Survey and inspection crews photograph bridges, masts, roofs and power lines in all weathers. They need a folding quadcopter drone that carries two stabilised cameras below its nose, takes a third camera on top for looking up under structures, and fixes its position and heading with two satellite antennas. One person carries it to the site and makes it ready by hand. A battery failure in hover must not bring it down.

The cameras exist already. Each lower camera locks into a bought socket with a 27 mm neck and three M2 screws on a 34 mm circle, and needs 150 mm free below the socket's mounting face. The upper socket is 36 mm across, with three M2 screws on a 26 mm circle.

The maker assembles and tests in its own hall, and has an electronics line and a machine shop. Its suppliers cover sheet metal, forging, casting, plastics, printing, composites, rubber, springs and standard parts.

| Target or limit | Value |
|---|---|
| Production | 10,000 a year |
| Works cost, without cameras | 2,000 euros |
| Payload, cameras included | 1.57 kg, half on each lower socket |
| Mass with both lower cameras (0.81 kg) | 5.66 kg |
| Supply and hovering power | 22.8 V, 800 W |
| Flight time with full payload | 0.4 h |
| Space in flight, rotors turning | 1,000 x 1,000 x 450 mm |
| Packed plan, with loose parts stowed beside it | 800 x 320 mm |
| Level touchdown | 0.5 m/s |
| Weather | IP43, -20 to 45 °C |

## Design

**1. Lifting 7 kg on 800 W**

The mass target plus the rest of the payload is 5.66 + 0.76 = 6.4 kg. My parts add up to an estimated 6.3 kg before that extra payload, so I size for 7.1 kg. Each rotor then hovers at 7.1 x 9.81 / 4 = 17.4 N. I provide 35 N, twice that, for gusts and steering.

Four 432 mm propellers sweep 0.586 m². Ideal hovering power is 69.7^1.5 / √(2 x 1.225 x 0.586) = 486 W, so 800 W asks for about 60 % overall efficiency. With 330 mm propellers the same efficiency costs about 1,050 W, and the batteries' 349 Wh would last only 20 minutes. Rotor hubs 452 mm apart across at the rear, 482 mm at the front and 467 mm along keep the tips at least 20 mm apart.

**2. Turning the propellers directly**

- Full thrust needs about 346 W / 0.7 / 785 rad/s = 0.63 N·m at 7,500 rpm, taking 0.7 as the propeller's figure of merit. Hover needs 0.31 N·m.
- The motor gives 0.55 N·m continuously and 0.8 N·m at peak, so full thrust is for short bursts.
- At 400 rpm/V, 7,500 rpm takes 18.8 V of the 22.8 V, before the drop in windings and leads.
- Two flanged 5 x 11 x 5 mm bearings carry the shaft. A clip below the lower one takes the upward pull.

**3. Getting a 482 mm rotor spacing into a 320 mm case**

Fixed arms are too wide. Arms that unplug would open a power connector and a seal at every site. So the arms fold 56°, the front pair forward and the rear pair backward. Packed without propellers, legs and cameras, and with its antennas upright, the aircraft measures about 740 x 282 mm; the camera frame sets the width.

The hinge pin stands beside the arm's axis. A threaded collar closes over the joint and pulls all round it, where an over-centre latch would pull on one side only. Its 9 mm lead withdraws it 10.1 mm in 405°, enough to clear the 9.5 mm overlap.

Full thrust bends a rear joint with 35 N x 215 mm = 7.5 N·m. Hand torque of 3 N·m clamps it with an estimated 500 N. At a 14.9 mm radius that is just 7.5 N·m, so the faces start to open below full thrust and the collar's close sleeve and lip carry the rest. The lock needs no tool, but this stays open: a wider joint with a much stronger clamp must keep the faces shut before release, as a finer thread alone gains too little. A collar that backs off would let the arm fold in flight. So an M3 thumb screw in its lip enters a 3.4 mm groove round the moving half and lets the collar withdraw 0.2 mm at most, at whatever angle it was tightened. Two turns by hand free it. If the crew leaves the screw loose, only the sealing ring's friction holds the collar; a mark that shows the screw seated isn't in the model yet and must be added. This lock is still to be tested under repeated full thrust, since 0.2 mm already frees the clamp.

The 22 x 20 mm carbon tube sees 35 x 193 / 331 mm³ = 20 MPa. The hinge has a 17.5 mm bore so that the arm's power plug passes through.

**4. Keeping arm loads out of the skin**

At the body a rear arm applies 35 N x 250 mm = 8.8 N·m, which puts about 260 N into the most loaded of its three M2.5 screws. Threads in a 2 mm plastic shell would creep under that. A die-cast aluminium A380 core takes the arms on 5.5 mm pads, and also the legs, nose struts and boards. The PC-ABS hull and lid keep the weather out and carry none of the arms' bending.

**5. Surviving a lost battery**

One large pack would be simpler but fails the brief. Two six-cell packs of 7.66 Ah work in parallel, each with a 60 A fuse and its own switches. Hover draws 800 / 22.8 = 35 A, which one pack can supply. Hard manoeuvres above 60 A could blow its fuse, so with one pack lost the flight board caps the total draw at 50 A. That leaves (50 / 35)^(2/3) = 1.27 times the hovering thrust. They slide in from the tail on either side of a hollow spine, and a sprung catch holds each.

For cold starts, three 13 W foils in each pack heat its 756 g of cells by roughly 3 °C a minute.

**6. Room for cameras, and legs that give**

The lower sockets hang on a carrier below six silicone dampers, 192 mm above the ground. The cameras need 150 mm, which leaves 42 mm. Fixed legs cost and weigh less than retracting ones, and they pull out for packing.

Each leg swings 10° against two sprung oil dampers, lowering the aircraft 21 mm. At rest the springs hold about 5.0 N·m against the 3.6 N·m from the weight, so the legs stand firm. Over the full stroke the four springs store about 2.6 J. A 0.5 m/s touchdown brings 0.9 J of motion and 1.5 J of descent.

**7. Air in, rain out**

The processor needs a fan, so the body cannot be closed. Mesh with 0.1 mm openings covers the air slots, a baffle stands behind the tail outlets, and eight screened drains empty the hull. Foam under the lid is squeezed from 1.5 to 1 mm. Silicone rings close the arm roots, and slit rubber plugs grip the leads.

**8. Antennas beside the rotors**

The satellite antennas pivot on the leg brackets and lock outward or upright. Halfway they pass within a few millimetres of the front rotor discs, so they are set before the propellers go on. With the four hubs in a rectangle, an upright antenna would clear the front disc by only √(136² + 207.5²) - 216 - 27.5 = 5 mm in plan, and a strike could bring the aircraft down. The front arms are therefore 18 mm longer than the rectangle asks, which moves their hubs 15 mm outward and 10 mm forward: √(150.8² + 217.5²) - 216 - 27.5 = 21 mm. The rear discs are further off, and one pattern of leg bracket still serves both sides.

**9. Ten thousand aircraft at 2,000 euros**

- One pattern of each hinge half, collar, pod and motor serves all four arms; the hinge is turned over at alternate corners.
- That makes 40,000 of each hinge half a year. Die casting, with only seats, threads and holes machined, beats milling from solid. Castings need about 1.5° of draft.
- Most loaded mouldings are PA6-GF30 and most moulded covers are PC-ABS, generally with 1° of draft.
- The motor bell, flux ring and shaft are turned, because they must run true.
- Special rubber parts are compression moulded and gaskets are die cut.
- Carbon tubes are bought ready cut, with any notches, so no composite tooling is needed.
- Also bought: cells, stators, magnets, bearings, leg dampers, camera sockets, antennas, sensors, radio and fan.

**10. Leads**

4 mm² leads join the packs to the power board. Each arm carries a 1.5 mm² pair, a command lead and an antenna lead, with slack inside the hull for the fold. The leads from the flight board to the lid have loops for a 60 mm lift; the two satellite antenna leads allow only about 30 mm before they are unplugged.

**Assembly**

1. Fit the core into the hull, then the battery bay, processor, cooler and boards.
2. Build the motors, pods and tubes as complete arms.
3. Screw on the fixed hinges, pin the moving halves, add the collars and their thumb screws, pass the plugs through and bond in the tubes.
4. Fit the belly, nose, camera carrier, lid and upper mount.
5. Fit the leg brackets, dampers, legs and antennas.
6. Slide in the batteries, fit the catches, then twist on the cameras and propellers.

**Service**

Propellers, cameras, legs and batteries come off by hand. Four screws free the upper mount and lid together. A pack whose internal fuse has blown is scrap.

**Check against the brief**

- Production, 10,000 a year: not shown. The processes suit this volume, but machining and assembly hours have to be worked out.
- Cost: open, not costed; parts and hours must be priced before tools are ordered. Shared arm parts, die casting and stock tube serve it.
- Payload, 1.57 kg: met for thrust, 17.4 N mean of 35 N. The front rotors work harder, at an estimated 60 % of full thrust; the damped mount is to be tested.
- Mass, 5.66 kg: missed, at an estimated 6.3 kg. About 0.64 kg must come out. That is half of what all the castings weigh, an estimated 1.3 kg, so the mouldings must give too; if both fall short, will the buyer take 6.3 kg?
- Supply, 22.8 V: met, 6 x 3.8 V. Hovering at 800 W: to be tested. The shafts take 486 / 0.7 = 694 W and the electronics about 40 W, so motors and controllers must be 91 % efficient; if their losses work out higher, mass or propellers must change.
- Flight time, 0.4 h: to be tested. 349 Wh / 800 W gives 0.44 h, with little reserve: 0.4 h drains 92 % of new packs, so cold and ageing call for less hovering power or larger packs.
- Flight space: met with the lower cameras, about 915 x 900 x 400 mm. To be tested with a camera on top, whose socket already ends at 346 mm.
- Packed plan: met, about 740 x 282 mm, but only with the antennas upright; folded out, they make it 334 mm wide.
- Camera room, 150 mm: met, with 21 mm left at full leg stroke.
- Camera sockets: met; the carrier has 27.3 mm bores for the 27 mm lower necks, and the mounts have three M2 holes on 34 mm circles below and 26 mm on top.
- Touchdown, 0.5 m/s: to be tested. The springs take 2.6 J against 2.4 J, a thin margin before the oil dampers' share. A landing on one skid is not covered.
- Lost battery: to be tested. One pack can supply the 35 A of hover, and the cap of 50 A protects its fuse but weakens the answer to gusts.
- IP43 and -20 to 45 °C: to be tested.
- One person, by hand: no step on site needs a tool; carrying it and turning the collars to 3 N·m are to be tried.
- Position and heading: the upright antennas stand 180 mm apart; accuracy is to be measured.
- Weak spots: the collar's clamp at full thrust, a collar screw left loose, and the forward centre of mass.

**What could still bring it down**

The collar's lock must hold under repeated full thrust, and the aircraft must fly on one battery, before it is released. The mass holds it up too, until it is met or the buyer accepts 6.3 kg; the model that follows is not lightened yet.

design.py (build123d, millimetres) builds the pieces and their assembly, and ends with product, the parts list, where each made piece names the folder of its shop programs. Its other words: bodies: what moves as one, the first standing still; joins: how the copies of a body hold; joints: a tree, each at 0 in the pose drawn; stops: copies that meet at the end of a range; loops: pins that close a linkage; springs: their two ends; cables: drawn only; order: each copy with the way it comes from, and how far; show: about six seconds of the product at work; yearly: how many are made in a year; spec: the ratings, loads, sizes and flows of such a product; drives: what moves each axis; tools: tool points with their payload; balances: it walks, flies, swims or balances. Part 1 of 5:

FILE: design.py
"""Weather-sealed folding quadcopter with dual downward gimbals, upward mount and two satellite antennas.

The nose points to +y. Hull, bay and nose pieces share the aircraft's datum; all others have their own origin.
"""

import functools
import math
from collections import namedtuple

from build123d import *


# ---------------------------------------------------------------- shop practice
DRAFT, CAST_DRAFT, SHUT_DRAFT = 1, 1.5, 3.2  # mouldings, die castings, edges along which one half of a mould shuts on the other
WALL, COVE = 2, 0.9  # the last: radius of a moulding's inside corners
BOND = 0.1  # play of a glued seat
BOARD_T = 1.6
PITCH = {2: 0.4, 2.5: 0.45, 3: 0.5, 4: 0.7, 6: 1}
CLEAR = {2: 2.4, 2.2: 2.6, 2.5: 2.9, 2.9: 3.3, 3: 3.4, 4: 4.5}
PILOT = {2.2: 1.8, 2.9: 2.4}
SIDES = (1, -1)

# ---------------------------------------------------------------- rotors and arms
HUB_X, HUB_Y, HUB_Z = 226, 228.5, 378  # top of a propeller's hub
HUB_H = 76  # of that top above the tube's axis
FRONT_ARM = (34, 8, 229, 18)  # sweep, rise, length from the flange to the motor; the last: how far the hub lies beyond that place, to clear a raised antenna
REAR_ARM = (-41.5, 7, 237, 0)
FOLD = 56
TUBE_D, TUBE_WALL = 22, 1

# Hinge: z along the arm from the back of the flange, x toward the pin, y along the pin.
FLANGE_D, FLANGE_T = 42, 2
NECK_D, NECK_L = 29, 13
ROOT_D, ROOT_L = 34, 12
LAND_D, JOINT_Z, SHOULDER_Z, SOCKET_D = 29.8, 22, 32, 26.4  # the moving half, and the shoulder by which the collar pulls it
HINGE_BORE = 17.5  # through both halves and the core: the arm's XT60 plug passes
PIN_X, PIN_Z, PIN_D, PIN_L = 17, 7.1, 4, 28.9
EAR_Y, SLOT_Y, SLOT_FLOOR = 14.5, 8.6, 2.5
KNUCKLE_R, TONGUE_X, TONGUE_Y = 4.3, 7.2, 7.7
WASHER_T = 1.2  # squeezed by a fifth, two of them hold a folded arm with about 1 N m
BRIDGE_X, BRIDGE_Z = (21.6, 24.8), 4.5  # the stop of the folded arm
HINGE_SCREWS, HINGE_DOWELS = [(2, 11), (2, -11), (-11.2, 0)], [(-6.5, 9), (-6.5, -9)]
DOWEL_PLAY = (0.02, 0.12)  # in the core: the first dowel locates, the second clocks the arm to a quarter of a degree
KEY_D, KEY_Z, POD_KEY = 2, 33.3, 4  # a pin in the hinge and a rib in the pod enter the tube's notches and set the rotor upright
TUBE_SEAT, SOCKET_END = 25, 44
THREAD_D, THREAD_P, THREAD_STARTS, THREAD_Z, RELIEF_D = 32.3, 3, 3, 16.5, 29.4  # a square quick thread on the fixed half, which locks itself at 5 degrees
THREAD_GROOVE, THREAD_PLAY, THREAD_END = 1.6, (0.1, 0.05), 25.6  # play at the crests and at the flanks that bear; end of the collar's relief
THREAD_LEAD = THREAD_STARTS * THREAD_P
GROOVE_Z, COLLAR_GROOVE_Z = JOINT_Z, JOINT_Z + THREAD_GROOVE - THREAD_PLAY[1]  # the middle of a groove on the pin's side
COLLAR_D, COLLAR_Z, COLLAR_END, COLLAR_RIBS, COLLAR_TURN = 37, 12.5, 40, 36, (405, 540)  # degrees to free the joint, and to be well off the thread
COLLAR_PLAY = 0.1
STOP_SCREW_Z, STOP_GROOVE, STOP_TURN = 36.5, (3.4, 0.8), 720  # the collar's thumb screw; width and depth of its groove round the moving half; degrees to free it
COLLAR_BORE, RING_LEAD_IN = 30.9, 18  # the thread's crests pass over the O-ring, and a cone of so many degrees takes it in
SEAL_T, SEAL_LEAN = 5.5, 10
GLAND_D, GLAND_Z, CORD_D = 25.8, (27, 30), 2.5  # for the O-ring, whose friction alone holds the collar while its thumb screw is loose

# Pod and motor: origin where the motor's axis crosses the tube's, x outward.
POD_D, POD_TOP, POD_LOW, POD_DECK = 46, 14, -15, 2.5
SLEEVE_L, SLEEVE_D, TUBE_END = 72, (25.4, 27.4), -40
SLEEVE_FLARE = [(-46, 12.9, 11.5), (-28, 14, 11.5), (-14, 17, 11.5)]  # x, half width, half height
POD_BOSS_R, MOTOR_BOLT_R = 16.5, 12.5
LEAD_HOLE = (-10.5, 6.5, 5)  # x, y, diameter
PHASE_D, PHASE_R = 1.6, 1.1  # the motor's three leads, and their circle in that hole
ESC_D, ESC_Z = 39.6, -12.5
FEED_HOLE = ((16, 0), 3)  # for the antenna's lead
POD_GASKET, SHAFT_WELL = (39.4, 45.6), (14, 9.5)  # diameters; diameter and floor
COVER_T, KEEL_L, KEEL_W = 2, 66, 19
LENS_W, LENS_TOP, LENS_OUT = 15, 10, 26.5
STUB_L, STUB_LEAN, STUB_X, STUB_WALL, STUB_FLANGE = 71, 9, 17, 1.5, 3
BASE_D, BASE_FLOOR, BASE_TOP, BASE_TUBE_TOP, STATOR_SEAT = 39, 2.5, 26, 46, 14
STATOR_D, STATOR_Z, STATOR_H, SLOTS, TOOTH_W = 35, 29, 15, 12, 3
POLES, MAGNET_T, MAGNET_ARC, AIR_GAP = 14, 1.5, 21, 0.25  # the magnets drive the flux ring to 1.6 T and the teeth to 1.7 T
RING_D, RING_Z, RING_TOP = 42, 27, 46
RING_BORE = STATOR_D + 2 * (AIR_GAP + MAGNET_T)
BELL_D, BELL_ROOF, BELL_TOP, BELL_BOSS = 41, 49.5, 55, (8, 59)
BELL_SPIGOT, BELL_WALL = RING_BORE - 0.04, 1.3
BASE_GROOVES, BELL_GROOVES, GROOVE = (17.5, 20.5, 23.5), (47.2, 49.7, 52.2), (1.2, 0.7)  # places; width, depth
SHAFT_D, SHAFT_LOW, SHAFT_TOP, SHAFT_COLLAR = 5, 10.5, 75.5, 6.8
BEARING_D, BEARING_W, BEARING_FLANGE, BEARING_PLAY = 11, 5, (12.5, 1), 0.02  # F685; the outer rings slide in with retaining compound
CLIP_D, CLIP_T = 4, 0.7  # DIN 6799
SHIM_T = 0.2  # picked from 0.1 to 0.3 to take up the end play
MOUNT_D, MOUNT_FLOOR, MOUNT_TOP, MOUNT_BOLT_R = 22, 58, 69, 7
LUG_R, LUG_Z, LUG_W, LUG_TURN, LUG_SEAT = 12.6, 66, 5, 38, 1.5
LUGS = {1: 3, -1: 4}  # by hand, so that the wrong propeller doesn't go on
HUB_D, HUB_LOW, HUB_RECESS, HUB_MID, HUB_CAP = 34, 61, 62, 67.2, 74
HUB_EYE, HUB_SPRUE, HUB_WEB = 22.5, 4, 2.4  # both blades fill from the middle, through a web that is drilled out of the eye
SPRING_D, SPRING_WIRE, CAP_SLEEVE = 10, 0.9, (7.6, 66)  # the last: diameter and end of the sleeve that centres the propeller
PROP_D, PROP_PITCH = 432, 152
BLADE_EDGE = 0.9
# Blade stations: radius, leading and trailing edge, share of the pitch, thickness, and that of the edges. The root flares into the hub.
BLADE_ROOT = [(10, 13, -13, 0, 7, 5), (16, 10, -11, 0, 6, 3.2), (22, 9.5, -12, 0.3, 4.8, 1.6)]
BLADE_SPAN = [(34, 11, -20, 0.72, 3.9), (48, 12.5, -25, 0.96, 3.6), (66, 12.5, -22.5, 1, 3.3), (90, 11.5, -16.5, 1, 3),
              (120, 10, -12, 1, 2.6), (152, 8.5, -9, 1, 2.2), (184, 7, -7, 1, 1.9), (204, 6.1, -6, 1, 1.65), (PROP_D / 2, 5.5, -5.5, 1, 1.5)]
BLADE = [*BLADE_ROOT, *((*station, BLADE_EDGE) for station in BLADE_SPAN)]

# ---------------------------------------------------------------- body
HULL_Z, RIM_Z, SEAM_Z = 248, 288, 289
FLOOR_Z = HULL_Z + WALL
GASKET_T, GASKET_GAP, GASKET_EDGES = 1.5, SEAM_Z - RIM_Z, (0.2, 3.2)  # foam, squeezed by a third
NOSE_Y, TAIL_Y, WAIST_X, BULGE_X = 137, -102, 67.5, 73.5
FACET_BACK = 4.3  # of the hull's corner behind an arm's flange
HULL_SIDE = [(HULL_Z, 4), (HULL_Z + 1.2, 2), (HULL_Z + 4, 0.7), (RIM_Z, 0)]  # height, inset
HULL_ROOM = [(FLOOR_Z, 4.6), (FLOOR_Z + 0.8, 3.4), (FLOOR_Z + 2.6, 2.6), (RIM_Z, WALL)]
SHOULDER = [(SEAM_Z, 0, 0), (294, 0.08, 30), (300, 0.29, 48), (305, 0.6, 58), (311, 1.1, 64)]  # height, share of the way to the crown, lean
ROOF = [(-108, 304, 30), (-50, 309, 34), (20, 310, 35), (80, 308.5, 34), (142, 301, 27)]  # y, height, half width of the middle panel
ROOF_FALL, ROOF_STEP = 0.11, (2.5, 0.8)  # slope of the side panels; width and height of the step up to the middle one
LID_SCREWS = [(s * 60, y) for y in (79, -43) for s in SIDES]
LID_SEAT, POST_TOP = 306, 300
WINDOW_Y, WINDOW = -71, (26, 14)
TAIL_LENS = (32.3, -92)  # half width, front edge
CORNER_PANEL, CORNER_PANEL_Z = [(35, -81, 1), (49, -70, 1), (50.6, -81, 1), (39, -94, 1), (35, -94, 1)], 296  # its plan, and its level lower edge
FLANK_Y, FLANK_X, FLANK_W = 21, 68, 39  # the pads for the legs
FLANK_SCREWS = [(y, z) for y in (16, -16) for z in (260, 280)]
FLANK_CABLE_Z, FLANK_BORE, FLANK_WAYS = 274, 8, [((1.5, 0), 1.8), ((-1.5, 0), 1.1)]  # the last: places and sizes of two coaxial leads
FACE_Y, FACE_X, GRILLE_X = 132.5, 41, 27.5  # the core's front
GRILLE_SCREWS = [(s * 24.5, 268) for s in SIDES]
STRUT_X, STRUT_T = 32, 6
STRUT_SCREWS = [(38.2, z) for z in (262, 273)]
# Inside the hull
CORE_X, CORE_Y, CORE_FACET, CORE_WALL_TOP, CORE_BOSS_TOP, PAD_T, PAD_BORE = 62, (-91, 130.5), 11, 268, 257, 5.5, HINGE_BORE
CORE_WALLS = (2.6, 3.5, 5.5)  # flanks, ends, corners: the ring carries 7 N m from each arm
BEAM_PITCH, BEAM_W, BEAM_TOP, HAUNCH_W = 15.5, 10, 256, 5  # three beams tie the legs' pads together
BAY_SCREWS = [(s * x, y) for x, y in ((30, -45), (30, FLANK_Y - BEAM_PITCH / 2), (42, 86)) for s in SIDES]
BRACE_SCREWS = [(s * 5.5, 124) for s in SIDES]
BOARD_SCREWS = [(s * 32, y) for y in (38, -22) for s in SIDES]
POWER_BOARD, FLIGHT_BOARD = (54, -39, 64.5), (37, -27, 43)  # half width, rear, front
BOARD_GAP, LID_POST = 20, 30
VISION_SCREWS = [(s * 21.5, y) for y in (70, 102) for s in SIDES]
VISION_Y, VISION_H = (66, 106), 6
SINK_W, SINK_BASE, SINK_H, SINK_FINS = 50, 5, 24, 8
FAN_S, FAN_T, FAN_P = 30, 10, 24
RADIO_Y, RADIO_SCREWS = -72, [(s * 17, -72) for s in SIDES]
RECEIVER_Y, RECEIVER_Z, RANGER_Z = 84, 305.4, 303.4
DRAINS = [(0, 100), (0, -94.5), *((s * x, y) for x, y in ((65, -36), (65, 73), (45, -15)) for s in SIDES)]
OUTLET_X, OUTLET_H = (7, 14, 21), 16  # air slots in the tail
MESH_T = 0.3  # behind every air slot
BUTTON_Y, BUTTON_Z, BUTTON_D = -100.1, 261, 8  # the power button in the tail
INERTIAL_UNIT = (-4, 16, 18.5, 31.5, 10)  # its edges in x and y on the flight board, and its height
LEAD_NOTCH_Y, LEAD_NOTCH = -36, (8, 6)  # for the upward mount's lead
SUPPLY_WAY, DATA_WAY, NOSE_WAY, BELLY_WAY = (20, 60, 12), (40, 70.5, 7), (23, 117, 9), (0, 36, 6)  # cable ways: x, y, diameter
# Middles of the sockets and wire pads on the boards; those for the batteries, arms and ports have a twin on the left
POWER_SOCKETS = {"battery": SUPPLY_WAY[:2], "front arm": (47, 48.3), "rear arm": (47, -28.5), "port": (33.5, 60), "gauge": (46.5, 60), "vision": (0, 53), "flight": (0, -33),
                 "radio": (16, -33), "button": (-16, -33), "upward": (-47, -10)}
FLIGHT_SOCKETS = {"front arm": (19, 37), "rear arm": (19, -21), "receiver": (0, 37), "supply": (0, -21), "vision": (-30, 20), "radio": (30, -6), "ranger": (-30, -6),
                  "inertial": (-16, 25)}
ESC_PADS = {"supply": (-15.5, 0), "phases": (0, 16.6), "signal": (0, -15)}
PACK_PADS = {"cell plus": (-7.5, 24), "socket plus": (-7.5, 31.5), "cell minus": (-7.5, -31.5), "socket minus": (-4.8, -1.6), "taps": (6, 23), "heater": (6, -26.5),
             "data": (7.4, -1)}
SUPPLY_PITCH, ARM_PITCH, WIRE_PITCH = 7.4, 7.2, 6
MULTICORE = 2  # sleeved lead of two to eight thin cores
ARM_LANES = {"plus": ((2.2, 0), 2.6), "minus": ((-2.2, 0), 2.6), "command": ((0, 3.5), MULTICORE), "aerial": ((0, -3.5), 1.1)}  # each lead's place in the tube, and its diameter
WIRE_HOLE, HEAVY_WIRE_HOLE = 2.15, 3.75  # plated holes for 1.5 and 4 mm2

# ---------------------------------------------------------------- batteries and belly
PACK_X, PACK_Y, PACK_Z = 10, -87, 201
PACK_T, PACK_L, PACK_H, PACK_WALL = 52, 134, 80, 1.8
PACK_STEP = (112, 40)  # where it starts, thickness
PACK_LID_T, PACK_RAIL = 2.5, 43.7
PACK_KEY, PACK_LIGHTS, PACK_PANEL_Y = 18, (5, -3, -11, -19), 122
PACK_BOARD_X, PACK_BOARD, PACK_BOARD_SCREWS = 32, (-11.5, 9.3, -36, 36), (29, -29)
CELL, CELL_Y, CELLS, HEATER_T = (7.1, 105, 72), 3.6, 6, 0.2  # a foil lies between each pair of cells, and the pad leaves them 8 % to swell
FUSE_AT = (PACK_LID_T + 5.5, PACK_PADS["cell plus"][1])  # x, z
PLUG_W, PLUG_H, PLUG_X = 13, 30, 3
BLADES, GUIDE_PINS, GUIDE_D = (-10.5, -3.5, 3.5, 10.5), (-7, 7), 3
DECK_Z, BAY_LOW = 245, 157
SPINE_X, BOX_X, BOX_Y, BAY_WALL, BAY_DRAFT = 8.2, 61, (52, 78), 1.6, 0.6
CHEEK_X, CHEEK_Y = (57.2, 60.4), 27
RAIL_PLAY, RAIL_H = 0.3, 3.5
# A sprung catch for each battery: x across, y up, z aft from its seat on the bay's spine
CATCH_SEAT, CATCH_Y, CATCH_SCREW_Y, CATCH_ROOM, CATCH_TRAVEL = PACK_Y + 1.8, 8.2, 22, 6.2, 4.4
CATCH_X, CATCH_W, CATCH_PARTING = (-3.6, 7.8, 9.5, 14), (4, 7), 3.5  # tail, flanges' end, tab, tip; half widths of body and flanges
CATCH_GATE_Y, SCAR_ROOM = 5, 0.6  # the gate on the catch's tail, and the recess for its scar in the housing
CATCH_SPRING, CATCH_SPRING_X, CATCH_SPRING_Z = (4, 0.5), (-8, 7.5), 2.2  # diameter and wire; ends; axis
BELLY_DECK_T, BELLY_Z, BELLY_BOSS_Z = 2.5, 138, 144
BELLY_PLAN = [(21, -84, 4), (38.5, 44, 12), (36, 59, 6), (18, 76, 6)]
BELLY_DECK_SCREWS = [(0, -66), (0, -6), (42, 65), (-42, 65)]
BELLY_SCREWS = [(s * x, y) for x, y in ((28, 26), (22, -25), (8, -77.5)) for s in SIDES]
SONARS, DOWN_CAMERAS, BEACON_Y = (-26, -51), (7, -73), 24
VENT_Y, VENT_PITCH, BELLY_VENTS = -7, 4.8, (-12, -13, -17, -23)  # their front ends, their pitch, and their rear ends from the middle outward
SONAR_D, EYE_D, BEACON_D = 16, 7, 13

# ---------------------------------------------------------------- nose and gimbals
BAR_Y, BAR_BACK, BAR_Z, BAR_TOP = (207, 214), (196.5, 202), 216, 235
STEREO_X, STEREO_Z, STEREO_Y, STEREO_D = 56, 220, (204, 219.5), 12
EAR_SCREW, EAR_SEAT, EAR_FRONT, FOOT_Y = (57, 194), BAR_Z + 0.8, 208.5, 210.5
BAR_DIMPLES = (38, 41)  # x of those in its top and in its underside
PILOT_Y, PILOT_Z, PILOT_R, PILOT_W = 215.5, 229, 10.5, 30
PILOT_SCREWS = [(s * 9, PILOT_Z) for s in SIDES]
FRAME_Z, FRAME_T, PLATE_T = 208, 5, 4
FRAME_POSTS = [(s * 58, 88) for s in SIDES]
BRACE_FEET = [(s * 30, 186) for s in SIDES]
DAMPER_GAP, DAMPER_WEB, DAMPER_NECK, DAMPER_LIP, DAMPER_LIP_T, DAMPER_D, DAMPER_EYE = 12, 2.5, 7.5, 11, 2.2, 13, 16
DAMPERS = [(s * x, y) for x, y in ((133, 172), (20, 170), (76, 87)) for s in SIDES]
SPARE_EYE = (0, 150)
CARRIER_Z, CARRIER_KNOT = FRAME_Z - DAMPER_GAP - PLATE_T, (57, 194)
PORT_X, PORT_Y, PORT_D, PORT_BOLT_R, PORT_LOW = 76, 146, 27, 17, -15
PORT_NECK, PORT_LEAD_Z = 13, 30.5  # where its leads leave
HOOD_W, HOOD_Y, HOOD_Z, HOOD_H, HOOD_WALL = 17, (-8.5, 24), 27, 9, 1.5
Gimbal = namedtuple("Gimbal", "drop ahead half back")  # tilt axis below and ahead of the port, half width of the camera, room behind it
WIDE, ZOOM = Gimbal(75, 18, 24, 42), Gimbal(92, 18, 30, 50)

# ---------------------------------------------------------------- upward mount
TOP_Z, TOP_RAIL_X, TOP_BAR_Y = 312, 52, (60, -29)
TOP_DAMPERS = [(56, 55), (-56, 55), (0, -29)]
SPIDER_Z = TOP_Z + PLATE_T + DAMPER_GAP
PUCK_Y, PUCK_D, PUCK_H, PUCK_BOLT_R = 27, 36, 14, 13

# ---------------------------------------------------------------- legs and satellite antennas
SKID_X, SKID_Z, SKID_L, SKID_D, SKID_CAP_L = 181, 13, 330, 16, 27
LEG_LEAN, LEG_D = 20, 19
LEG_FOOT, LEG_MOUTH, LEG_END, LEG_TOP = 11, 214, 249, 259  # along the strut from the skid's axis
LEG_SOCKET_D, LEG_PLAY, LEG_KEY, LEG_KEY_D = 25, 0.05, 245, 3  # a cross pin enters the strut's notch and sets the skid straight
LEG_PIVOT, LEG_LOCK, LEG_STAY = (-18, 249), (-17.5, 221), (17.5, 231)  # across and along the strut
LEG_SWING, LEG_TONGUE, LEG_HEEL = 10, 8, (-12.8, 239, 243)  # the skid gives 21 mm; the springs press the heel home
TEE_L, TEE_H = 42, 38
BRACKET_Z, BRACKET_OUT, BRACKET_W = (254, 298), 84, 11
STAY_TOP, STAY_Y, STAY_EYE, STAY_SEAT = (98, 277), 13, 6, 8  # the last two: an eye's width, and the spring's seat from its middle
STAY_SPRING = (11, 1.7)  # diameter, wire
SMA_X, SMA_D = 76, 6.35  # SMA, 1/4-36
FORK_AT, FORK_LUG, FORK_Y, FORK_L, FORK_R = (90, 292), 10, 24.5, 29, 4
KNOB_X, ROD_D = 25, 4
INDEX_X, INDEX_R, INDEX_D, INDEX_TRAVEL = (6, 13), 4.5, 3, 2.2  # the block of the plunger that locks the antenna up or out; its pin
ANTENNA_X, ANTENNA_D = (56, 66, 77), 55  # foot, seam, crown


def sin(degrees):
    return math.sin(math.radians(degrees))


def cos(degrees):
    return math.cos(math.radians(degrees))


def tan(degrees):
    return math.tan(math.radians(degrees))


def circle_of(radius, count, start=0):
    return [(radius * cos(start + 360 * k / count), radius * sin(start + 360 * k / count)) for k in range(count)]


Arm = namedtuple("Arm", "name hand root hinge pod level")


def arm(name, side, sweep, rise, length, beyond):
    """An arm's frames. hand is 1 where the rotor turns anticlockwise; level lies at the flange, its z outward and its y upright."""
    out = Vector(side * cos(sweep), sin(sweep), 0)
    along, up = out * cos(rise) + Vector(0, 0, sin(rise)), Vector(0, 0, cos(rise)) - out * sin(rise)
    motor = Vector(side * HUB_X, math.copysign(HUB_Y, sweep), HUB_Z) - up * HUB_H + along * beyond
    root, across, hand = motor - along * length, up.cross(along), side if sweep > 0 else -side
    return Arm(name, hand, Plane(root, up, along), Plane(root, across * hand, along), Plane(motor, along, up), Plane(root, across, out))


ARMS = [arm("front right", 1, *FRONT_ARM), arm("front left", -1, *FRONT_ARM), arm("rear left", -1, *REAR_ARM), arm("rear right", 1, *REAR_ARM)]
FRONT = Plane((0, 0, 0), (1, 0, 0), (0, -1, 0))  # draws in x and z; its normal points to the tail
POD_SCREWS = circle_of(POD_BOSS_R, 4, 45)
STUB_SCREWS = [(x, y) for x, y in POD_SCREWS if x > 0]
MOTOR_SCREWS = circle_of(MOTOR_BOLT_R, 4)
PHASE_WAYS = circle_of(PHASE_R, 3, 150)
MOUNT_SCREWS = circle_of(MOUNT_BOLT_R, 3, 60)
PORT_SCREWS = circle_of(PORT_BOLT_R, 3, 90)
PUCK_SCREWS = circle_of(PUCK_BOLT_R, 3, 90)


def facet(arm, back, x=None, y=None):
    """The point with that x or y on the body's bevelled corner, so far behind the arm's flange."""
    on = arm.level.offset(-back)
    point = on.origin + on.x_dir * ((x - on.origin.X) / on.x_dir.X if y is None else (y - on.origin.Y) / on.x_dir.Y)
    return point.X, point.Y


def both(half):
    """The whole of an outline from its right half."""
    return [*half, *((-c[0], *c[1:]) for c in reversed(half) if c[0])]


def oblong(x0, x1, y0, y1, radius=0):
    return [(x0, y0, radius), (x1, y0, radius), (x1, y1, radius), (x0, y1, radius)]


def flipped(corners, side):
    return [(side * c[0], *c[1:]) for c in corners]


def strip(a, b, width, radius=0):
    """The outline of a straight bar from a to b."""
    way = (Vector(b) - Vector(a)).normalized() * (width / 2)
    return [(p[0] + s * way.Y, p[1] - s * way.X, radius) for p, s in ((a, 1), (b, 1), (b, -1), (a, -1))]


SEAM_PLAN = both([(0, TAIL_Y, 150), (*facet(ARMS[3], FACET_BACK, y=-97.5), 9), (*facet(ARMS[3], FACET_BACK, x=BULGE_X), 22), (BULGE_X, -29, 25), (WAIST_X, -16, 25),
                  (WAIST_X, 57, 25),
                  (BULGE_X, 69, 22), (*facet(ARMS[0], FACET_BACK, x=BULGE_X), 25), (*facet(ARMS[0], FACET_BACK, y=134), 12), (0, NOSE_Y, 200)])
CROWN_PLAN = both([(0, -88, 120), (26, -85, 12), (53, -52, 22), (53, -30, 22), (46, -16, 22), (46, 57, 22), (53, 69, 20), (53, 87, 22), (33, 111, 14), (0, 113, 160)])


def core_outline(flank=0, end=0, corner=0):
    """The core's ring wall in plan, drawn in so far at its flanks, ends and corners."""
    back, x = CORE_FACET + corner, CORE_X - flank
    return both([(*facet(ARMS[3], back, y=CORE_Y[0] + end), 3), (*facet(ARMS[3], back, x=x), 4), (*facet(ARMS[0], back, x=x), 4), (*facet(ARMS[0], back, y=CORE_Y[1] - end), 3)])


# ---------------------------------------------------------------- features
def turns(corners):
    """Each corner as a point, with the directions into and out of it and the angle between them."""
    points = [Vector(c[0], c[1]) for c in corners]
    ways = [(q - p).normalized() for p, q in zip(points, points[1:] + points[:1])]
    return [(p, a, b, math.atan2(a.cross(b).Z, a.dot(b))) for p, a, b in zip(points, ways[-1:] + ways, ways)]


def drawn_in(corners, inset):
    """The corners (x, y, radius) of an outline that lies so far inside another."""
    inset *= math.copysign(1, sum(bend for *_, bend in turns(corners)))
    moved = [(p + Vector(-a.Y - b.Y, a.X + b.X) * (inset / (1 + a.dot(b))), bend) for p, a, b, bend in turns(corners)]
    return [(p.X, p.Y, max(c[2] - inset * math.copysign(1, bend), 0.15) if c[2:] and c[2] else 0) for c, (p, bend) in zip(corners, moved)]


def sketch(corners, inset=0, on=Plane.XY):
    """A face through corners (x, y) or (x, y, radius), drawn in by inset all round."""
    rounds = []
    for (x, y, radius), (_, a, b, bend) in zip(drawn_in(corners, inset), turns(corners)):
        p, reach = Vector(x, y), radius * math.tan(abs(bend) / 2)
        rounds.append((p - a * reach, p + (b - a).normalized() * (radius / math.cos(bend / 2) - radius), p + b * reach) if radius else (p,))
    edges = []
    for here, after in zip(rounds, rounds[1:] + rounds[:1]):
        if len(here) > 1:
            edges.append(Edge.make_three_point_arc(*here))
        edges.append(Edge.make_line(here[-1], after[0]))
    return Face(Wire([edge.transform_shape(on.reverse_transform) for edge in edges]))


def layers(corners, levels, on=Plane.XY, mode=Mode.ADD):
    """An outline carried through levels (height, inset)."""
    return loft([sketch(corners, inset, on.offset(z)) for z, inset in levels], ruled=True, mode=mode)


def pad(corners, z0, z1, draft=DRAFT, on=Plane.XY, mode=Mode.ADD):
    """An extrusion that is true to its outline at z0 and narrows toward z1."""
    if not draft:
        return extrude(sketch(corners, 0, on.offset(z0)), z1 - z0, dir=on.z_dir, mode=mode)
    return layers(corners, [(z0, 0), (z1, abs(z1 - z0) * tan(draft))], on, mode)


def slab(corners, half, draft=CAST_DRAFT, on=Plane.XY, mode=Mode.ADD):
    """An extrusion to both sides of a parting plane."""
    return layers(corners, [(-half, half * tan(draft)), (0, 0), (half, half * tan(draft))], on, mode)


def turned(profile, at=(0, 0), on=Plane.XY, mode=Mode.ADD):
    """A profile (radius, height) revolved about the plane's normal."""
    centre = on.from_local_coords((*at, 0))
    return revolve(sketch(profile, 0, Plane(centre, on.x_dir, -on.y_dir)), Axis(centre, on.z_dir), mode=mode)


def boss(at, d, z0, z1, draft=DRAFT, on=Plane.XY, mode=Mode.ADD):
    return turned([(0, z0), (d / 2, z0), (d / 2 - abs(z1 - z0) * tan(draft), z1), (0, z1)], at, on, mode)


def barrel(at, d, half, draft=CAST_DRAFT, on=Plane.XY, mode=Mode.ADD):
    """A round boss to both sides of a parting plane."""
    end = d / 2 - half * tan(draft)
    return turned([(0, -half), (end, -half), (d / 2, 0), (end, half), (0, half)], at, on, mode)


def is_corner(shape, edge):
    """Whether the two faces at that edge meet at an angle."""
    normals = [face.normal_at(edge @ 0.5) for face in shape.faces() if edge in face.edges()]
    return normals[0].get_angle(normals[-1]) > 30


def rounded_pad(corners, z0, z1, draft=DRAFT, on=Plane.XY):
    """The shape of a pad whose end at z1 is rounded all round."""
    with BuildPart(mode=Mode.PRIVATE) as shape:
        pad(corners, z0, z1, draft, on)
        fillet(shape.faces().sort_by(Axis(on.origin, on.z_dir * (z1 - z0)))[-1].edges(), COVE)
    return shape.part


pocket = functools.partial(pad, mode=Mode.SUBTRACT)
bore = functools.partial(boss, mode=Mode.SUBTRACT)
block = functools.partial(pad, draft=0)
rod = functools.partial(boss, draft=0)
hole = functools.partial(boss, draft=0, mode=Mode.SUBTRACT)
window = functools.partial(pad, draft=0, mode=Mode.SUBTRACT)

Drilling = namedtuple("Drilling", "at along d depth tap thread ream", defaults=(0, 0, 0))
UP, DOWN = (0, 0, 1), (0, 0, -1)


def tapped(at, along, size, thread):
    return Drilling(tuple(at), tuple(along), round(size - PITCH[size], 2), thread + 3 * PITCH[size], size, thread)


def drill(drillings):
    """Drilled, reamed and tapped holes, with the drill's point."""
    tools = []
    for h in drillings:
        r = (h.ream or h.d) / 2
        mouth = [(h.tap / 2, -0.5), (h.tap / 2, h.thread), (r, h.thread)] if h.tap else [(r, -0.5)]
        tools.append(turned([(0, -0.5), *mouth, (r, h.depth), (0, h.depth + 0.6 * r)], on=Plane(h.at, z_dir=h.along), mode=Mode.PRIVATE))
    add(tools, mode=Mode.SUBTRACT)


# ---------------------------------------------------------------- shells and core
@functools.cache
def lid_skin(sink=0):
    """The lid's outer body, or what lies so far under its surface."""
    rings = []
    for z, share, lean in SHOULDER:
        ring = [tuple(u + (v - u) * share for u, v in zip(a, b)) for a, b in zip(SEAM_PLAN, CROWN_PLAN)]
        rings.append(sketch(ring, sink * cos(lean), Plane.XY.offset(z - sink * sin(lean))))
    run, step = ROOF_STEP
    ribs = [sketch(both([(90, HULL_Z), (90, z - sink - step - (90 - half - run) * ROOF_FALL), (half + run, z - sink - step), (half, z - sink)]), 0, FRONT.offset(-y))
            for y, z, half in ROOF]
    return loft(rings, mode=Mode.PRIVATE) & loft(ribs, mode=Mode.PRIVATE)


def window_cut(play=0):
    w, l = WINDOW[0] / 2 - 3 * play, WINDOW[1] / 2 - play  # more play at the sides, for the gate's scar
    return pad(oblong(-w, w, WINDOW_Y - l, WINDOW_Y + l, 1.5), 310, 303, mode=Mode.PRIVATE)


def tail_cut(play=0):
    half, edge = TAIL_LENS
    side = block([(TAIL_Y - 6, SEAM_Z - 1), (edge + 6 - play, SEAM_Z - 1), (edge + 6 - play, 296), (edge - 4 - play, 310), (TAIL_Y - 3, 310)], -half - 1, half + 1, on=Plane.YZ,
                 mode=Mode.PRIVATE)
    return pad(oblong(play - half, half - play, TAIL_Y - 7, edge + 7), SEAM_Z - 2, 311, SHUT_DRAFT, mode=Mode.PRIVATE) & side


def make_top_shell():
    with BuildPart() as shell:
        add(lid_skin())
        for s in SIDES:  # raised antenna covers
            pad(flipped(oblong(38, 50, 6, 34, 1.5), s), 307, 309.8, 8)
        for at in LID_SCREWS:
            boss(at, 9.5, 302, LID_SEAT, 3)
        add(lid_skin(WALL), mode=Mode.SUBTRACT)
        for at in LID_SCREWS:  # seats on the posts
            boss(at, 7.5, LID_SEAT - 1, POST_TOP, 3)
            hole(at, CLEAR[3], POST_TOP, LID_SEAT)
            bore(at, 9, LID_SEAT, LID_SEAT + 3, -3)
        brow = both([(42, NOSE_Y + 3), (42, 131, 2), (27, 128.5, 2), (24, 130.5, 2)])
        for panel, low in ((brow, SEAM_Z + 1.5), *((flipped(CORNER_PANEL, s), CORNER_PANEL_Z) for s in SIDES)):  # the brow and the two corner panels lie a little deeper
            add(pad(panel, 312, low, mode=Mode.PRIVATE) - lid_skin(0.5), mode=Mode.SUBTRACT)
        pad(oblong(-11, 11, RECEIVER_Y - 11, RECEIVER_Y + 11, 2), 307, RECEIVER_Z)  # level seats of the receiver and the ranger
        pad(oblong(-16, 16, WINDOW_Y - 5, WINDOW_Y + 5, 1), 306.7, RANGER_Z)
        add([window_cut(), tail_cut()], mode=Mode.SUBTRACT)
    return shell.part


def make_infrared_window():
    with BuildPart() as pane:
        add(window_cut(BOND / 2) & lid_skin())
        add(lid_skin(WALL), mode=Mode.SUBTRACT)
    return pane.part


def make_tail_lens():
    with BuildPart() as lens:
        add(tail_cut(BOND / 2) & lid_skin())
        add(lid_skin(WALL), mode=Mode.SUBTRACT)
    return lens.part


def make_lid_gasket():
    with BuildPart() as gasket:
        block(drawn_in(SEAM_PLAN, GASKET_EDGES[0]), 0, GASKET_T)
        window(drawn_in(SEAM_PLAN, GASKET_EDGES[1]), 0, GASKET_T)
    return gasket.part


def arm_notch(a):
    """The opening for an arm's neck. Its flanks and its outer end lean."""
    r, (low, high) = NECK_D / 2 + 0.35, (-NECK_D / 2 - 1.5, RIM_Z + 1 - a.level.origin.Z)
    half = [(r + low * tan(SHUT_DRAFT), low, r - 1.4), (r + high * tan(SHUT_DRAFT), high)]
    end = Plane(a.level.from_local_coords((0, low, -FACET_BACK)), z_dir=a.level.z_dir * cos(SHUT_DRAFT) - a.level.y_dir * sin(SHUT_DRAFT))
    return block(both(half), -9, 0, on=a.level, mode=Mode.PRIVATE).split(end, Keep.BOTTOM)


def hull_notches():
    """Openings in the hull's wall, all open to the rim: arms, flanks, nose, air outlets and the upward mount's lead."""
    cuts, top = [arm_notch(a) for a in ARMS], RIM_Z + 1
    for s in SIDES:
        cuts.append(pad(flipped(oblong(CORE_X - 2, FLANK_X + 4, FLANK_Y - FLANK_W / 2 - 1, FLANK_Y + FLANK_W / 2 + 1), s), top, FLOOR_Z, mode=Mode.PRIVATE))
        for x in OUTLET_X:
            cuts.append(pad(flipped(oblong(x - 2, x + 2, TAIL_Y - 3, TAIL_Y + 8), s), top, RIM_Z - OUTLET_H, 2, mode=Mode.PRIVATE))
    cuts.append(pad(oblong(-FACE_X - 1, FACE_X + 1, FACE_Y - 7, NOSE_Y + 4), top, FLOOR_Z, mode=Mode.PRIVATE))
    cuts.append(pad(oblong(-BULGE_X - 3, -BULGE_X + 5, LEAD_NOTCH_Y - LEAD_NOTCH[0] / 2, LEAD_NOTCH_Y + LEAD_NOTCH[0] / 2), top, RIM_Z - LEAD_NOTCH[1], 2, mode=Mode.PRIVATE))
    return cuts


def make_hull():
    with BuildPart() as hull:
        layers(SEAM_PLAN, HULL_SIDE)
        layers(SEAM_PLAN, HULL_ROOM, mode=Mode.SUBTRACT)
        add(hull_notches(), mode=Mode.SUBTRACT)
        with BuildSketch(Plane.XY.offset(HULL_Z)):  # screw holes, cable ways and drains
            with Locations(*BAY_SCREWS, *BRACE_SCREWS, *DRAINS):
                Circle(CLEAR[3] / 2)
            for x, y, d in (SUPPLY_WAY, DATA_WAY, NOSE_WAY):
                with Locations((x, y), (-x, y)):
                    Circle(d / 2)
        extrude(amount=WALL + 1, mode=Mode.SUBTRACT)
        hole((0, BUTTON_Z), BUTTON_D + BOND, -BUTTON_Y - 3, -BUTTON_Y, on=FRONT)
        bore((0, BUTTON_Z), BUTTON_D + 3.5, -BUTTON_Y, -TAIL_Y, -5, FRONT)
    return hull.part


def behind_pad(a, z, back):
    """How far behind an arm's flange, measured level at height z, lies the plane that is so far back along the arm."""
    along = a.root.z_dir
    return (back + (z - a.root.origin.Z) * along.Z) / math.hypot(along.X, along.Y)


def corner_prism(a, rows):
    """A leaning wall at an arm's corner; rows: height, half width, and its two faces' distances behind the flange."""
    flat = Plane((a.root.origin.X, a.root.origin.Y, 0), -a.level.z_dir, UP)
    return loft([sketch(oblong(near, far, -half, half), 0, flat.offset(z)) for z, half, near, far in rows], ruled=True, mode=Mode.PRIVATE)


def pad_shadow(a):
    """The opening under an arm's pad, through which the die forms its inner face."""
    low, high, back = FLOOR_Z - 1, RIM_Z - 1, NECK_L + PAD_T
    near, lean = behind_pad(a, high, back), (high - low) * tan(SHUT_DRAFT)
    return corner_prism(a, [(low, 16 + lean, behind_pad(a, low, back), near + 1.5 + lean), (high, 16, near, near + 1.5)])


CORE_WINDOWS = [oblong(-24, 24, -65, -16, 4), oblong(-24, 24, -9, 36, 4), oblong(-9, 9, 44, 66, 4), oblong(-15, 15, 72, 117, 4),
                *(flipped(w, s) for s in SIDES for w in (oblong(38, 57, -36, 33, 4), oblong(13.5, 57, 44, 66, 4), oblong(27, 36, 72, 94, 3)))]
FLANK_POCKET = oblong(CORE_X - 0.3, FLANK_X - 2.8, FLANK_Y - FLANK_W / 2 + 2.5, FLANK_Y + FLANK_W / 2 - 2.5, 1)
CORE_HOLES = [
    *(tapped(a.hinge.from_local_coords((x, y, -NECK_L)), -a.hinge.z_dir, 2.5, PAD_T + 1) for a in ARMS for x, y in HINGE_SCREWS),
    *(Drilling(tuple(a.hinge.from_local_coords((0, 0, -NECK_L))), tuple(-a.hinge.z_dir), PAD_BORE, PAD_T + 1) for a in ARMS),
    *(Drilling(tuple(a.hinge.from_local_coords((*at, -NECK_L))), tuple(-a.hinge.z_dir), KEY_D + play - 0.12, PAD_T + 1, ream=KEY_D + play)
      for a in ARMS for at, play in zip(HINGE_DOWELS, DOWEL_PLAY)),
    *(tapped((s * FLANK_X, FLANK_Y + y, z), (-s, 0, 0), 3, 7.5) for s in SIDES for y, z in FLANK_SCREWS),
    *(Drilling((s * FLANK_X, FLANK_Y, FLANK_CABLE_Z), (-s, 0, 0), FLANK_BORE, 8) for s in SIDES),
    *(tapped((x, FACE_Y, z), (0, -1, 0), 2.5, 6.5) for x, z in GRILLE_SCREWS + STRUT_SCREWS + flipped(STRUT_SCREWS, -1)),
    *(tapped((*at, CORE_BOSS_TOP), DOWN, 3, 8) for at in BOARD_SCREWS + BAY_SCREWS + BRACE_SCREWS),
    *(tapped((*at, CORE_BOSS_TOP), DOWN, 2.5, 8) for at in VISION_SCREWS + RADIO_SCREWS),
    *(tapped((*at, POST_TOP - LID_POST), DOWN, 3, 7) for at in LID_SCREWS),
]


def make_core(cast=False):
    top = RIM_Z - 1
    with BuildPart() as core:
        pad(core_outline(), FLOOR_Z, top, CAST_DRAFT)
        pocket(core_outline(*CORE_WALLS), FLOOR_Z + WALL, top, -CAST_DRAFT)
        ramps = [corner_prism(a, [(CORE_WALL_TOP, 25.5, 0, 30), (top - 5, 13, 0, 30)]) for a in ARMS]  # the wall rises to each arm's pad
        baffle = block(oblong(-40, 40, CORE_Y[0] - 1, -70), CORE_WALL_TOP, top - 5, mode=Mode.PRIVATE)  # against rain through the air outlets
        add(block(drawn_in(core_outline(), -1), CORE_WALL_TOP, RIM_Z, mode=Mode.PRIVATE) - ramps - baffle, mode=Mode.SUBTRACT)
        for a in ARMS:
            add(corner_prism(a, [(z, half, behind_pad(a, z, NECK_L), behind_pad(a, z, NECK_L + PAD_T)) for z, half in ((FLOOR_Z, 16), (top, 15))]))
            add(corner_prism(a, [(z, half, behind_pad(a, z, NECK_L) - 4, behind_pad(a, z, NECK_L)) for z, half in ((FLOOR_Z, 15.9), (top, 16.9))]), mode=Mode.SUBTRACT)
            add(pad_shadow(a), mode=Mode.SUBTRACT)
        for s in SIDES:  # pads for the legs and the nose struts, with upright faces
            rows = [(FLOOR_Z, 0), (RIM_Z, (RIM_Z - FLOOR_Z) * tan(CAST_DRAFT))]
            loft([sketch(flipped(oblong(CORE_X - 0.8 + k, FLANK_X, FLANK_Y - FLANK_W / 2 + k / 2, FLANK_Y + FLANK_W / 2 - k / 2), s), 0, Plane.XY.offset(z))
                  for z, k in rows], ruled=True)
            loft([sketch(flipped(oblong(20.5 + k, FACE_X + 0.2 - k / 2, FACE_Y - 5.5 + k, FACE_Y), s), 0, Plane.XY.offset(z)) for z, k in rows], ruled=True)
        for at in BOARD_SCREWS + BAY_SCREWS + BRACE_SCREWS + VISION_SCREWS + RADIO_SCREWS:
            boss(at, 6.8, FLOOR_Z + 1, CORE_BOSS_TOP, 2)
        for at in LID_SCREWS:
            boss(at, 7, FLOOR_Z, POST_TOP - LID_POST, CAST_DRAFT)
        for opening in CORE_WINDOWS:
            pocket(opening, FLOOR_Z, FLOOR_Z + WALL, -3)
        haunch = both([(CORE_X - 1, FLOOR_Z), (CORE_X - 1, CORE_WALL_TOP - 2), (POWER_BOARD[0] + 0.5, BEAM_TOP, 2)])
        for y in (FLANK_Y - BEAM_PITCH, FLANK_Y, FLANK_Y + BEAM_PITCH):
            pad(oblong(1 - CORE_X, CORE_X - 1, y - BEAM_W / 2, y + BEAM_W / 2), FLOOR_Z, BEAM_TOP, 2)
            add(pad(oblong(-CORE_X, CORE_X, y - HAUNCH_W / 2, y + HAUNCH_W / 2), FLOOR_Z, CORE_WALL_TOP, 2, mode=Mode.PRIVATE)
                & block(haunch, -y - BEAM_W, BEAM_W - y, on=FRONT, mode=Mode.PRIVATE))
        for s in SIDES:  # the pads' feet are cored from below
            pocket(flipped(FLANK_POCKET, s), FLOOR_Z, BEAM_TOP, 3)
        for x, y, d in (DATA_WAY, NOSE_WAY):
            for s in SIDES:
                bore((s * x, y), d, FLOOR_Z, FLOOR_Z + WALL, -3)
        if not cast:
            drill(CORE_HOLES)
    return core.part


def make_nose_grille():
    ahead = Plane((0, FACE_Y, 0), (-1, 0, 0), (0, 1, 0))
    with BuildPart() as grille:
        pad(oblong(-GRILLE_X, GRILLE_X, FLOOR_Z + 0.3, RIM_Z - 0.3, 1.5), 0, WALL, on=ahead)
        for x in (-21, -14, -7, 0, 7, 14, 21):  # upright ribs
            pad(oblong(x - 0.9, x + 0.9, FLOOR_Z + 2, RIM_Z - 1.5, 0.4), WALL, 5, 2, ahead)
            pad(oblong(x - 0.7, x + 0.7, RIM_Z - 8, RIM_Z - 2.2, 0.3), 5, 6.2, 3, ahead)  # and the lug at the top of each
        for x in (-17.5, -10.5, -3.5, 3.5, 10.5, 17.5):
            for low, high in ((255.5, 277.5), (280, 285.5)):
                window(oblong(x - 2.1, x + 2.1, low, high, 1), -1, WALL, on=ahead)
        for at in GRILLE_SCREWS:
            hole(at, CLEAR[2.5], -1, WALL, on=ahead)
    return grille.part


SINK_Z = CORE_BOSS_TOP + VISION_H
FAN_Z = SINK_Z + SINK_BASE / 2 + FAN_P / 2
SINK_HOLES = [*(Drilling((x, y, SINK_Z + 2), DOWN, CLEAR[2.5], 3) for x, y in VISION_SCREWS),
              *(tapped((s * FAN_P / 2, VISION_Y[1], SINK_Z + SINK_BASE / 2), (0, -1, 0), 2.5, 7) for s in SIDES)]


def sink_section():
    """Corners in x and z of the extruded heat sink."""
    pitch, root, tip, base = 4.6, 0.9, 0.6, SINK_Z + SINK_BASE
    fins = [(x + dx, z) for k in range(SINK_FINS) for x in [((SINK_FINS - 1) / 2 - k) * pitch]
            for dx, z in ((root, base), (tip, SINK_Z + SINK_H - 6), (-tip, SINK_Z + SINK_H - 6), (-root, base))]
    edge = fins[0][0]
    return [(-SINK_W / 2, SINK_Z), (SINK_W / 2, SINK_Z), (SINK_W / 2, SINK_Z + 2), (edge, SINK_Z + 2), *fins, (-edge, SINK_Z + 2), (-SINK_W / 2, SINK_Z + 2)]


def make_heat_sink():
    with BuildPart() as sink:
        block(sink_section(), -VISION_Y[0], -VISION_Y[1], on=FRONT)
        drill(SINK_HOLES)
    return sink.part

def bare_board(corners, *drilled):
    """drilled: pairs of a drill's size and its places."""
    with BuildPart() as board:
        block(corners, 0, BOARD_T)
        for d, places in drilled:
            with Locations(*[(*at, BOARD_T) for at in places]):
                Hole(d / 2)
    return board.part


def board_plan(half, rear, front):
    return oblong(-half, half, rear, front, 3)


def make_power_board():
    x, y = POWER_SOCKETS["battery"]
    return bare_board(board_plan(*POWER_BOARD), (3.2, BOARD_SCREWS), (HEAVY_WIRE_HOLE, [(s * x + t * SUPPLY_PITCH / 2, y) for s in SIDES for t in SIDES]))


def make_flight_board():
    return bare_board(board_plan(*FLIGHT_BOARD), (3.2, BOARD_SCREWS))


# ---------------------------------------------------------------- battery bay and belly
BAY_PLAN = both([(SPINE_X, PACK_Y + 2, 3), (SPINE_X, BOX_Y[0], 1.5), (BOX_X, BOX_Y[0], 3), (BOX_X, BOX_Y[1], 6)])
DECK_PLAN = both([(36, PACK_Y, 4), (BOX_X + 0.3, -60, 8), (BOX_X + 0.3, 72, 4), (63.5, 80, 4), (63.5, 94, 4)])
RAIL_IN, RAIL_OUT = PACK_X - RAIL_PLAY, PACK_X + PACK_LID_T + RAIL_PLAY
CATCH_SCREWS = [(0, PACK_Z + s * CATCH_SCREW_Y) for s in SIDES]


def plug_window(side):
    return flipped(oblong(PACK_X + PLUG_X - BOND / 2, PACK_X + PLUG_X + PLUG_W + BOND / 2, PACK_Z - (PLUG_H + BOND) / 2, PACK_Z + (PLUG_H + BOND) / 2), side)


def make_battery_bay():
    (inner, outer), back, blank = CHEEK_X, BOX_Y[0], drawn_in(DECK_PLAN, -3)
    cheek = [(inner, CHEEK_Y), (outer, CHEEK_Y), (outer, back + 3), (inner - 4, back + 3), (inner - 4, back), (inner, back, 1.5)]
    with BuildPart() as bay:
        pad(BAY_PLAN, DECK_Z, BAY_LOW, BAY_DRAFT)
        for s in SIDES:
            pad(flipped(cheek, s), DECK_Z, BAY_LOW, BAY_DRAFT)  # cheeks round the batteries' stepped ends
        for at in FRAME_POSTS:
            boss(at, 8, DECK_Z, FRAME_Z + FRAME_T)
        block(blank, DECK_Z, HULL_Z)
        underside = bay.faces().filter_by(Plane.XY).sort_by(Axis.Z)[-2]
        fillet([edge for wire in underside.inner_wires() for edge in wire.edges()], COVE)
        add(block(blank, HULL_Z, DECK_Z - COVE, mode=Mode.PRIVATE) - pad(DECK_PLAN, HULL_Z, DECK_Z - COVE, mode=Mode.PRIVATE), mode=Mode.SUBTRACT)
        for s in SIDES:
            pad(flipped(oblong(SPINE_X - 1, RAIL_IN, PACK_Y + 5, BOX_Y[0] + 1), s), DECK_Z, DECK_Z - RAIL_H)
            pad(flipped(oblong(RAIL_OUT, RAIL_OUT + 1.8, PACK_Y + 1, BOX_Y[0] + 1), s), DECK_Z, DECK_Z - RAIL_H)
        add(rounded_pad([(x, y, max(r, 2)) for x, y, r in drawn_in(BAY_PLAN, BAY_WALL)], HULL_Z, BAY_LOW + WALL, BAY_DRAFT), mode=Mode.SUBTRACT)
        for s in SIDES:
            for rear, front, out in ((-79, -52, 34), (-38, 5, 53), (19, 47, 53)):
                pocket(flipped(oblong(18, out, rear, front, 4), s), HULL_Z, DECK_Z)
        for at in FRAME_POSTS:
            bore(at, 4.4, HULL_Z, FRAME_Z + FRAME_T + 11)
            hole(at, PILOT[2.9], FRAME_Z + FRAME_T, FRAME_Z + FRAME_T + 9)
        for at in BELLY_DECK_SCREWS:
            boss(at, 6.2, BAY_LOW + 1, BAY_LOW + 9)
            hole(at, PILOT[2.9], BAY_LOW, BAY_LOW + 9)
        for at in BAY_SCREWS:
            turned([(0, DECK_Z), (3.4, DECK_Z), (CLEAR[3] / 2, DECK_Z + 1.7), (CLEAR[3] / 2, HULL_Z), (0, HULL_Z)], at, mode=Mode.SUBTRACT)
        hole(BELLY_WAY[:2], BELLY_WAY[2], BAY_LOW, BAY_LOW + WALL)
        loft([sketch(oblong(-half, half, CATCH_SEAT, PACK_Y + 3.4), 0, Plane.XY.offset(z)) for z, half in ((PACK_Z - CATCH_SCREW_Y - 6, 5.4), (DECK_Z, 6.2))], ruled=True)
        for at in CATCH_SCREWS:
            boss(at, 8.4, -CATCH_SEAT, CATCH_ROOM - CATCH_SEAT, on=FRONT)
            hole(at, 4, -CATCH_SEAT - 0.6, CATCH_ROOM - CATCH_SEAT, on=FRONT)
        for s in SIDES:
            window(plug_window(s), -BOX_Y[0] + 1, -BOX_Y[0] - 4, on=FRONT)
    return bay.part


def make_battery_catch():
    """The battery pushes the ramp aside, and the hook springs out behind it."""
    (tail, end, tab, tip), (body, flange), top = CATCH_X, CATCH_W, CATCH_ROOM - 0.15
    hook = CATCH_SEAT - PACK_Y + 0.3
    with BuildPart() as catch:
        block([(tab - 3, hook), (tip, hook), (tip, CATCH_PARTING), (tab, 9), (tab - 0.2, 15, 0.8), (tab - 2.8, 15, 0.8)], -body, body, on=FRONT)
        layers(oblong(0, tip + 1, -body, body), [(0, 0.06), (CATCH_PARTING, 0), (16, 0.22)], mode=Mode.INTERSECT)
        pad(oblong(tail, tab, -body, body), CATCH_PARTING, 0.1)
        add(rounded_pad(oblong(tail, end, -flange, flange, COVE + 0.3), CATCH_PARTING, top))
        pocket(oblong(tail - 1, CATCH_SPRING_X[1] + 0.04, -2.25, 2.25), 0, 2 * CATCH_SPRING_Z)
    return catch.part


def make_catch_housing():
    (tail, end, tab, _), (body, flange), half = CATCH_X, CATCH_W, PACK_X - 0.4
    side, ear = CATCH_Y + flange + WALL, CATCH_SCREW_Y + 4.5
    with BuildPart() as housing:
        pad(both([(4.5, -ear, 3), (half, -side - 1, 1), (half, side + 1, 1), (4.5, ear, 3)]), CATCH_ROOM, CATCH_ROOM + WALL)
        pad(oblong(-half, half, -side, side, 1), CATCH_ROOM, 0)
        foot = [(side - 1, CATCH_ROOM + 1), (side + 1, CATCH_ROOM + 1), (side + 1, CATCH_ROOM), (side, CATCH_ROOM, 0.7), (side - tan(DRAFT), CATCH_ROOM - 1), (side - 1, CATCH_ROOM - 1)]
        for s in SIDES:
            block(flipped(foot, s), 1 - half, half - 1, on=Plane.YZ)  # coves under the ears
            way = oblong(s * (tail - CATCH_TRAVEL), s * end, s * CATCH_Y - flange - 0.2, s * CATCH_Y + flange + 0.2, COVE + 0.1)
            add(rounded_pad(drawn_in(way, -CATCH_ROOM * tan(0.6)), 0, CATCH_ROOM, 0.6), mode=Mode.SUBTRACT)
            scar = s * (CATCH_Y + CATCH_GATE_Y)
            pocket(oblong(s * (tail - CATCH_TRAVEL - SCAR_ROOM), s * tail, scar - 1.1, scar + 1.1, 0.3), 0, CATCH_PARTING + 1.5)
            pocket(oblong(s * (tab - CATCH_TRAVEL - 3.5), s * (half + 1), s * CATCH_Y - body - 0.2, s * CATCH_Y + body + 0.2), CATCH_ROOM + WALL, 0, -0.6)
            hole((0, s * CATCH_SCREW_Y), CLEAR[3], CATCH_ROOM, CATCH_ROOM + WALL)
    return housing.part


def coil(d, wire, length):
    return ring(d - 2 * wire, d, 0, length)


def make_catch_spring():
    return coil(*CATCH_SPRING, CATCH_SPRING_X[1] - CATCH_SPRING_X[0])


def make_belly_deck():
    low = BAY_LOW - BELLY_DECK_T
    with BuildPart() as deck:
        pad(both([(BELLY_PLAN[0][0], BELLY_PLAN[0][1], 4), (36.2, CHEEK_Y, 2), (BOX_X - 1, CHEEK_Y, 2), (BOX_X - 1, BOX_Y[1] - 1, 5)]), low, BAY_LOW)
        for s in SIDES:  # the lower rails
            pad(flipped(oblong(RAIL_IN - 1.9, RAIL_IN, PACK_Y + 5, BOX_Y[0] - 2), s), BAY_LOW, BAY_LOW + RAIL_H)
            pad(flipped(oblong(RAIL_OUT, RAIL_OUT + 1.8, PACK_Y + 5, BOX_Y[0] - 2), s), BAY_LOW, BAY_LOW + RAIL_H)
            block(flipped(oblong(RAIL_IN - 1, RAIL_OUT + 1, PACK_Y + 6, BOX_Y[0] - 3), s), BAY_LOW, PACK_Z - PACK_RAIL - 0.05)  # the battery runs level with its plug
        for at in BELLY_SCREWS:
            boss(at, 5.2, low, BELLY_BOSS_Z)
            hole(at, PILOT[2.2], BELLY_BOSS_Z, BELLY_BOSS_Z + 5.3)
        for at in BELLY_DECK_SCREWS:
            hole(at, CLEAR[2.9], low, BAY_LOW)
        hole(BELLY_WAY[:2], BELLY_WAY[2], low, BAY_LOW)
    return deck.part


BELLY_SIDE = [(BELLY_Z, 3.2), (BELLY_Z + 2.5, 1), (BAY_LOW - BELLY_DECK_T, 0)]
BELLY_EYES = [*((y, SONAR_D) for y in SONARS), *((y, EYE_D) for y in DOWN_CAMERAS), (BEACON_Y, BEACON_D)]


def make_belly_cover():
    floor = BELLY_Z + WALL
    with BuildPart() as cover:
        layers(both(BELLY_PLAN), BELLY_SIDE)
        layers(both(BELLY_PLAN), [(floor, 3.9), (floor + 1.2, 2.9), (BELLY_SIDE[-1][0], WALL)], mode=Mode.SUBTRACT)
        for at in BELLY_SCREWS:  # screw wells
            boss(at, 8, floor - 0.5, BELLY_BOSS_Z, 2)
            bore(at, 4.9, BELLY_Z, BELLY_BOSS_Z - WALL, 2)
            hole(at, CLEAR[2.2], BELLY_Z, BELLY_BOSS_Z)
        pocket(oblong(-13, 13, SONARS[1] - 12, SONARS[0] + 12, 12), BELLY_Z, BELLY_Z + 0.6, 20)
        pad(oblong(-5.2, 5.2, DOWN_CAMERAS[1], SONARS[1] - 12.5, 0.5), BELLY_Z, BELLY_Z - 0.4, 20)  # the ridge to the rear camera
        for y, d in BELLY_EYES:
            boss((0, y), d + 3.4, BELLY_Z + 0.7, BELLY_Z - 0.5, 15)
            hole((0, y), d + BOND, BELLY_Z - 1, floor)
        for s in SIDES:  # vents ahead of the sonars, each with a shallow notch before it
            for k, end in enumerate(BELLY_VENTS):
                x = s * (k + 0.5) * VENT_PITCH
                window(oblong(x - 1.3, x + 1.3, end, VENT_Y, 0.8), BELLY_Z, floor)
                pocket(oblong(x - 1.7, x + 1.7, VENT_Y + 0.8, VENT_Y + 5, 0.6), BELLY_Z, BELLY_Z + 0.5, 20)
        pocket(oblong(-31, 31, 37.6, 38.4), BELLY_Z, BELLY_Z + 0.4, 10)
        for s in SIDES:
            bore((s * 12.5, 44), 6, BELLY_Z, BELLY_Z + 0.5, 20)
    return cover.part


# ---------------------------------------------------------------- battery: x across from the lid, y from the rear end
PACK_PLAN = oblong(0, PACK_L, -PACK_H / 2, PACK_H / 2, 4.5)


def pack_step(sink=0):
    """What is taken off the battery's front end, down to so far under the case's surface."""
    start, step = (size - sink for size in PACK_STEP)
    riser = [(step, start, COVE + sink), (PACK_T + 1, start - (PACK_T + 1 - step) * tan(5)), (PACK_T + 1, PACK_L + 5), (step, PACK_L + 5)]
    return block(riser, -PACK_H, PACK_H, mode=Mode.PRIVATE)


def pack_body(sink=0):
    """The battery case's outer body, or what lies so far under its surface."""
    top = PACK_T - sink
    lean, edge = (top - PACK_LID_T) * tan(DRAFT), 1.5 - sink / 2
    whole = layers(PACK_PLAN, [(PACK_LID_T, sink), (top - edge, sink + lean), (top, sink + lean + edge)], Plane.YZ, Mode.PRIVATE)
    return whole - pack_step(sink)


def pack_room():
    """The battery case's inside, with its corners rounded."""
    with BuildPart(mode=Mode.PRIVATE) as hollow:
        pad(drawn_in(PACK_PLAN, PACK_WALL), PACK_LID_T, PACK_T - PACK_WALL, on=Plane.YZ)
        add(pack_step(PACK_WALL), mode=Mode.SUBTRACT)
        fillet(hollow.edges().filter_by(lambda edge: min((edge @ t).X for t in (0, 1)) > PACK_STEP[1] - PACK_WALL - 0.01 and is_corner(hollow.part, edge)), COVE)
    return hollow.part


SOCKET_FOOT = PLUG_H / 2 + (PLUG_X + PLUG_W - PACK_LID_T) * tan(SHUT_DRAFT)  # half height of the tapered socket at the lid


def socket_notch():
    return pad(oblong(PACK_L - 5, PACK_L + 2, -SOCKET_FOOT - 0.2, SOCKET_FOOT + 0.2), PACK_LID_T, PLUG_X + PLUG_W + 0.2, SHUT_DRAFT, Plane.YZ, Mode.PRIVATE)
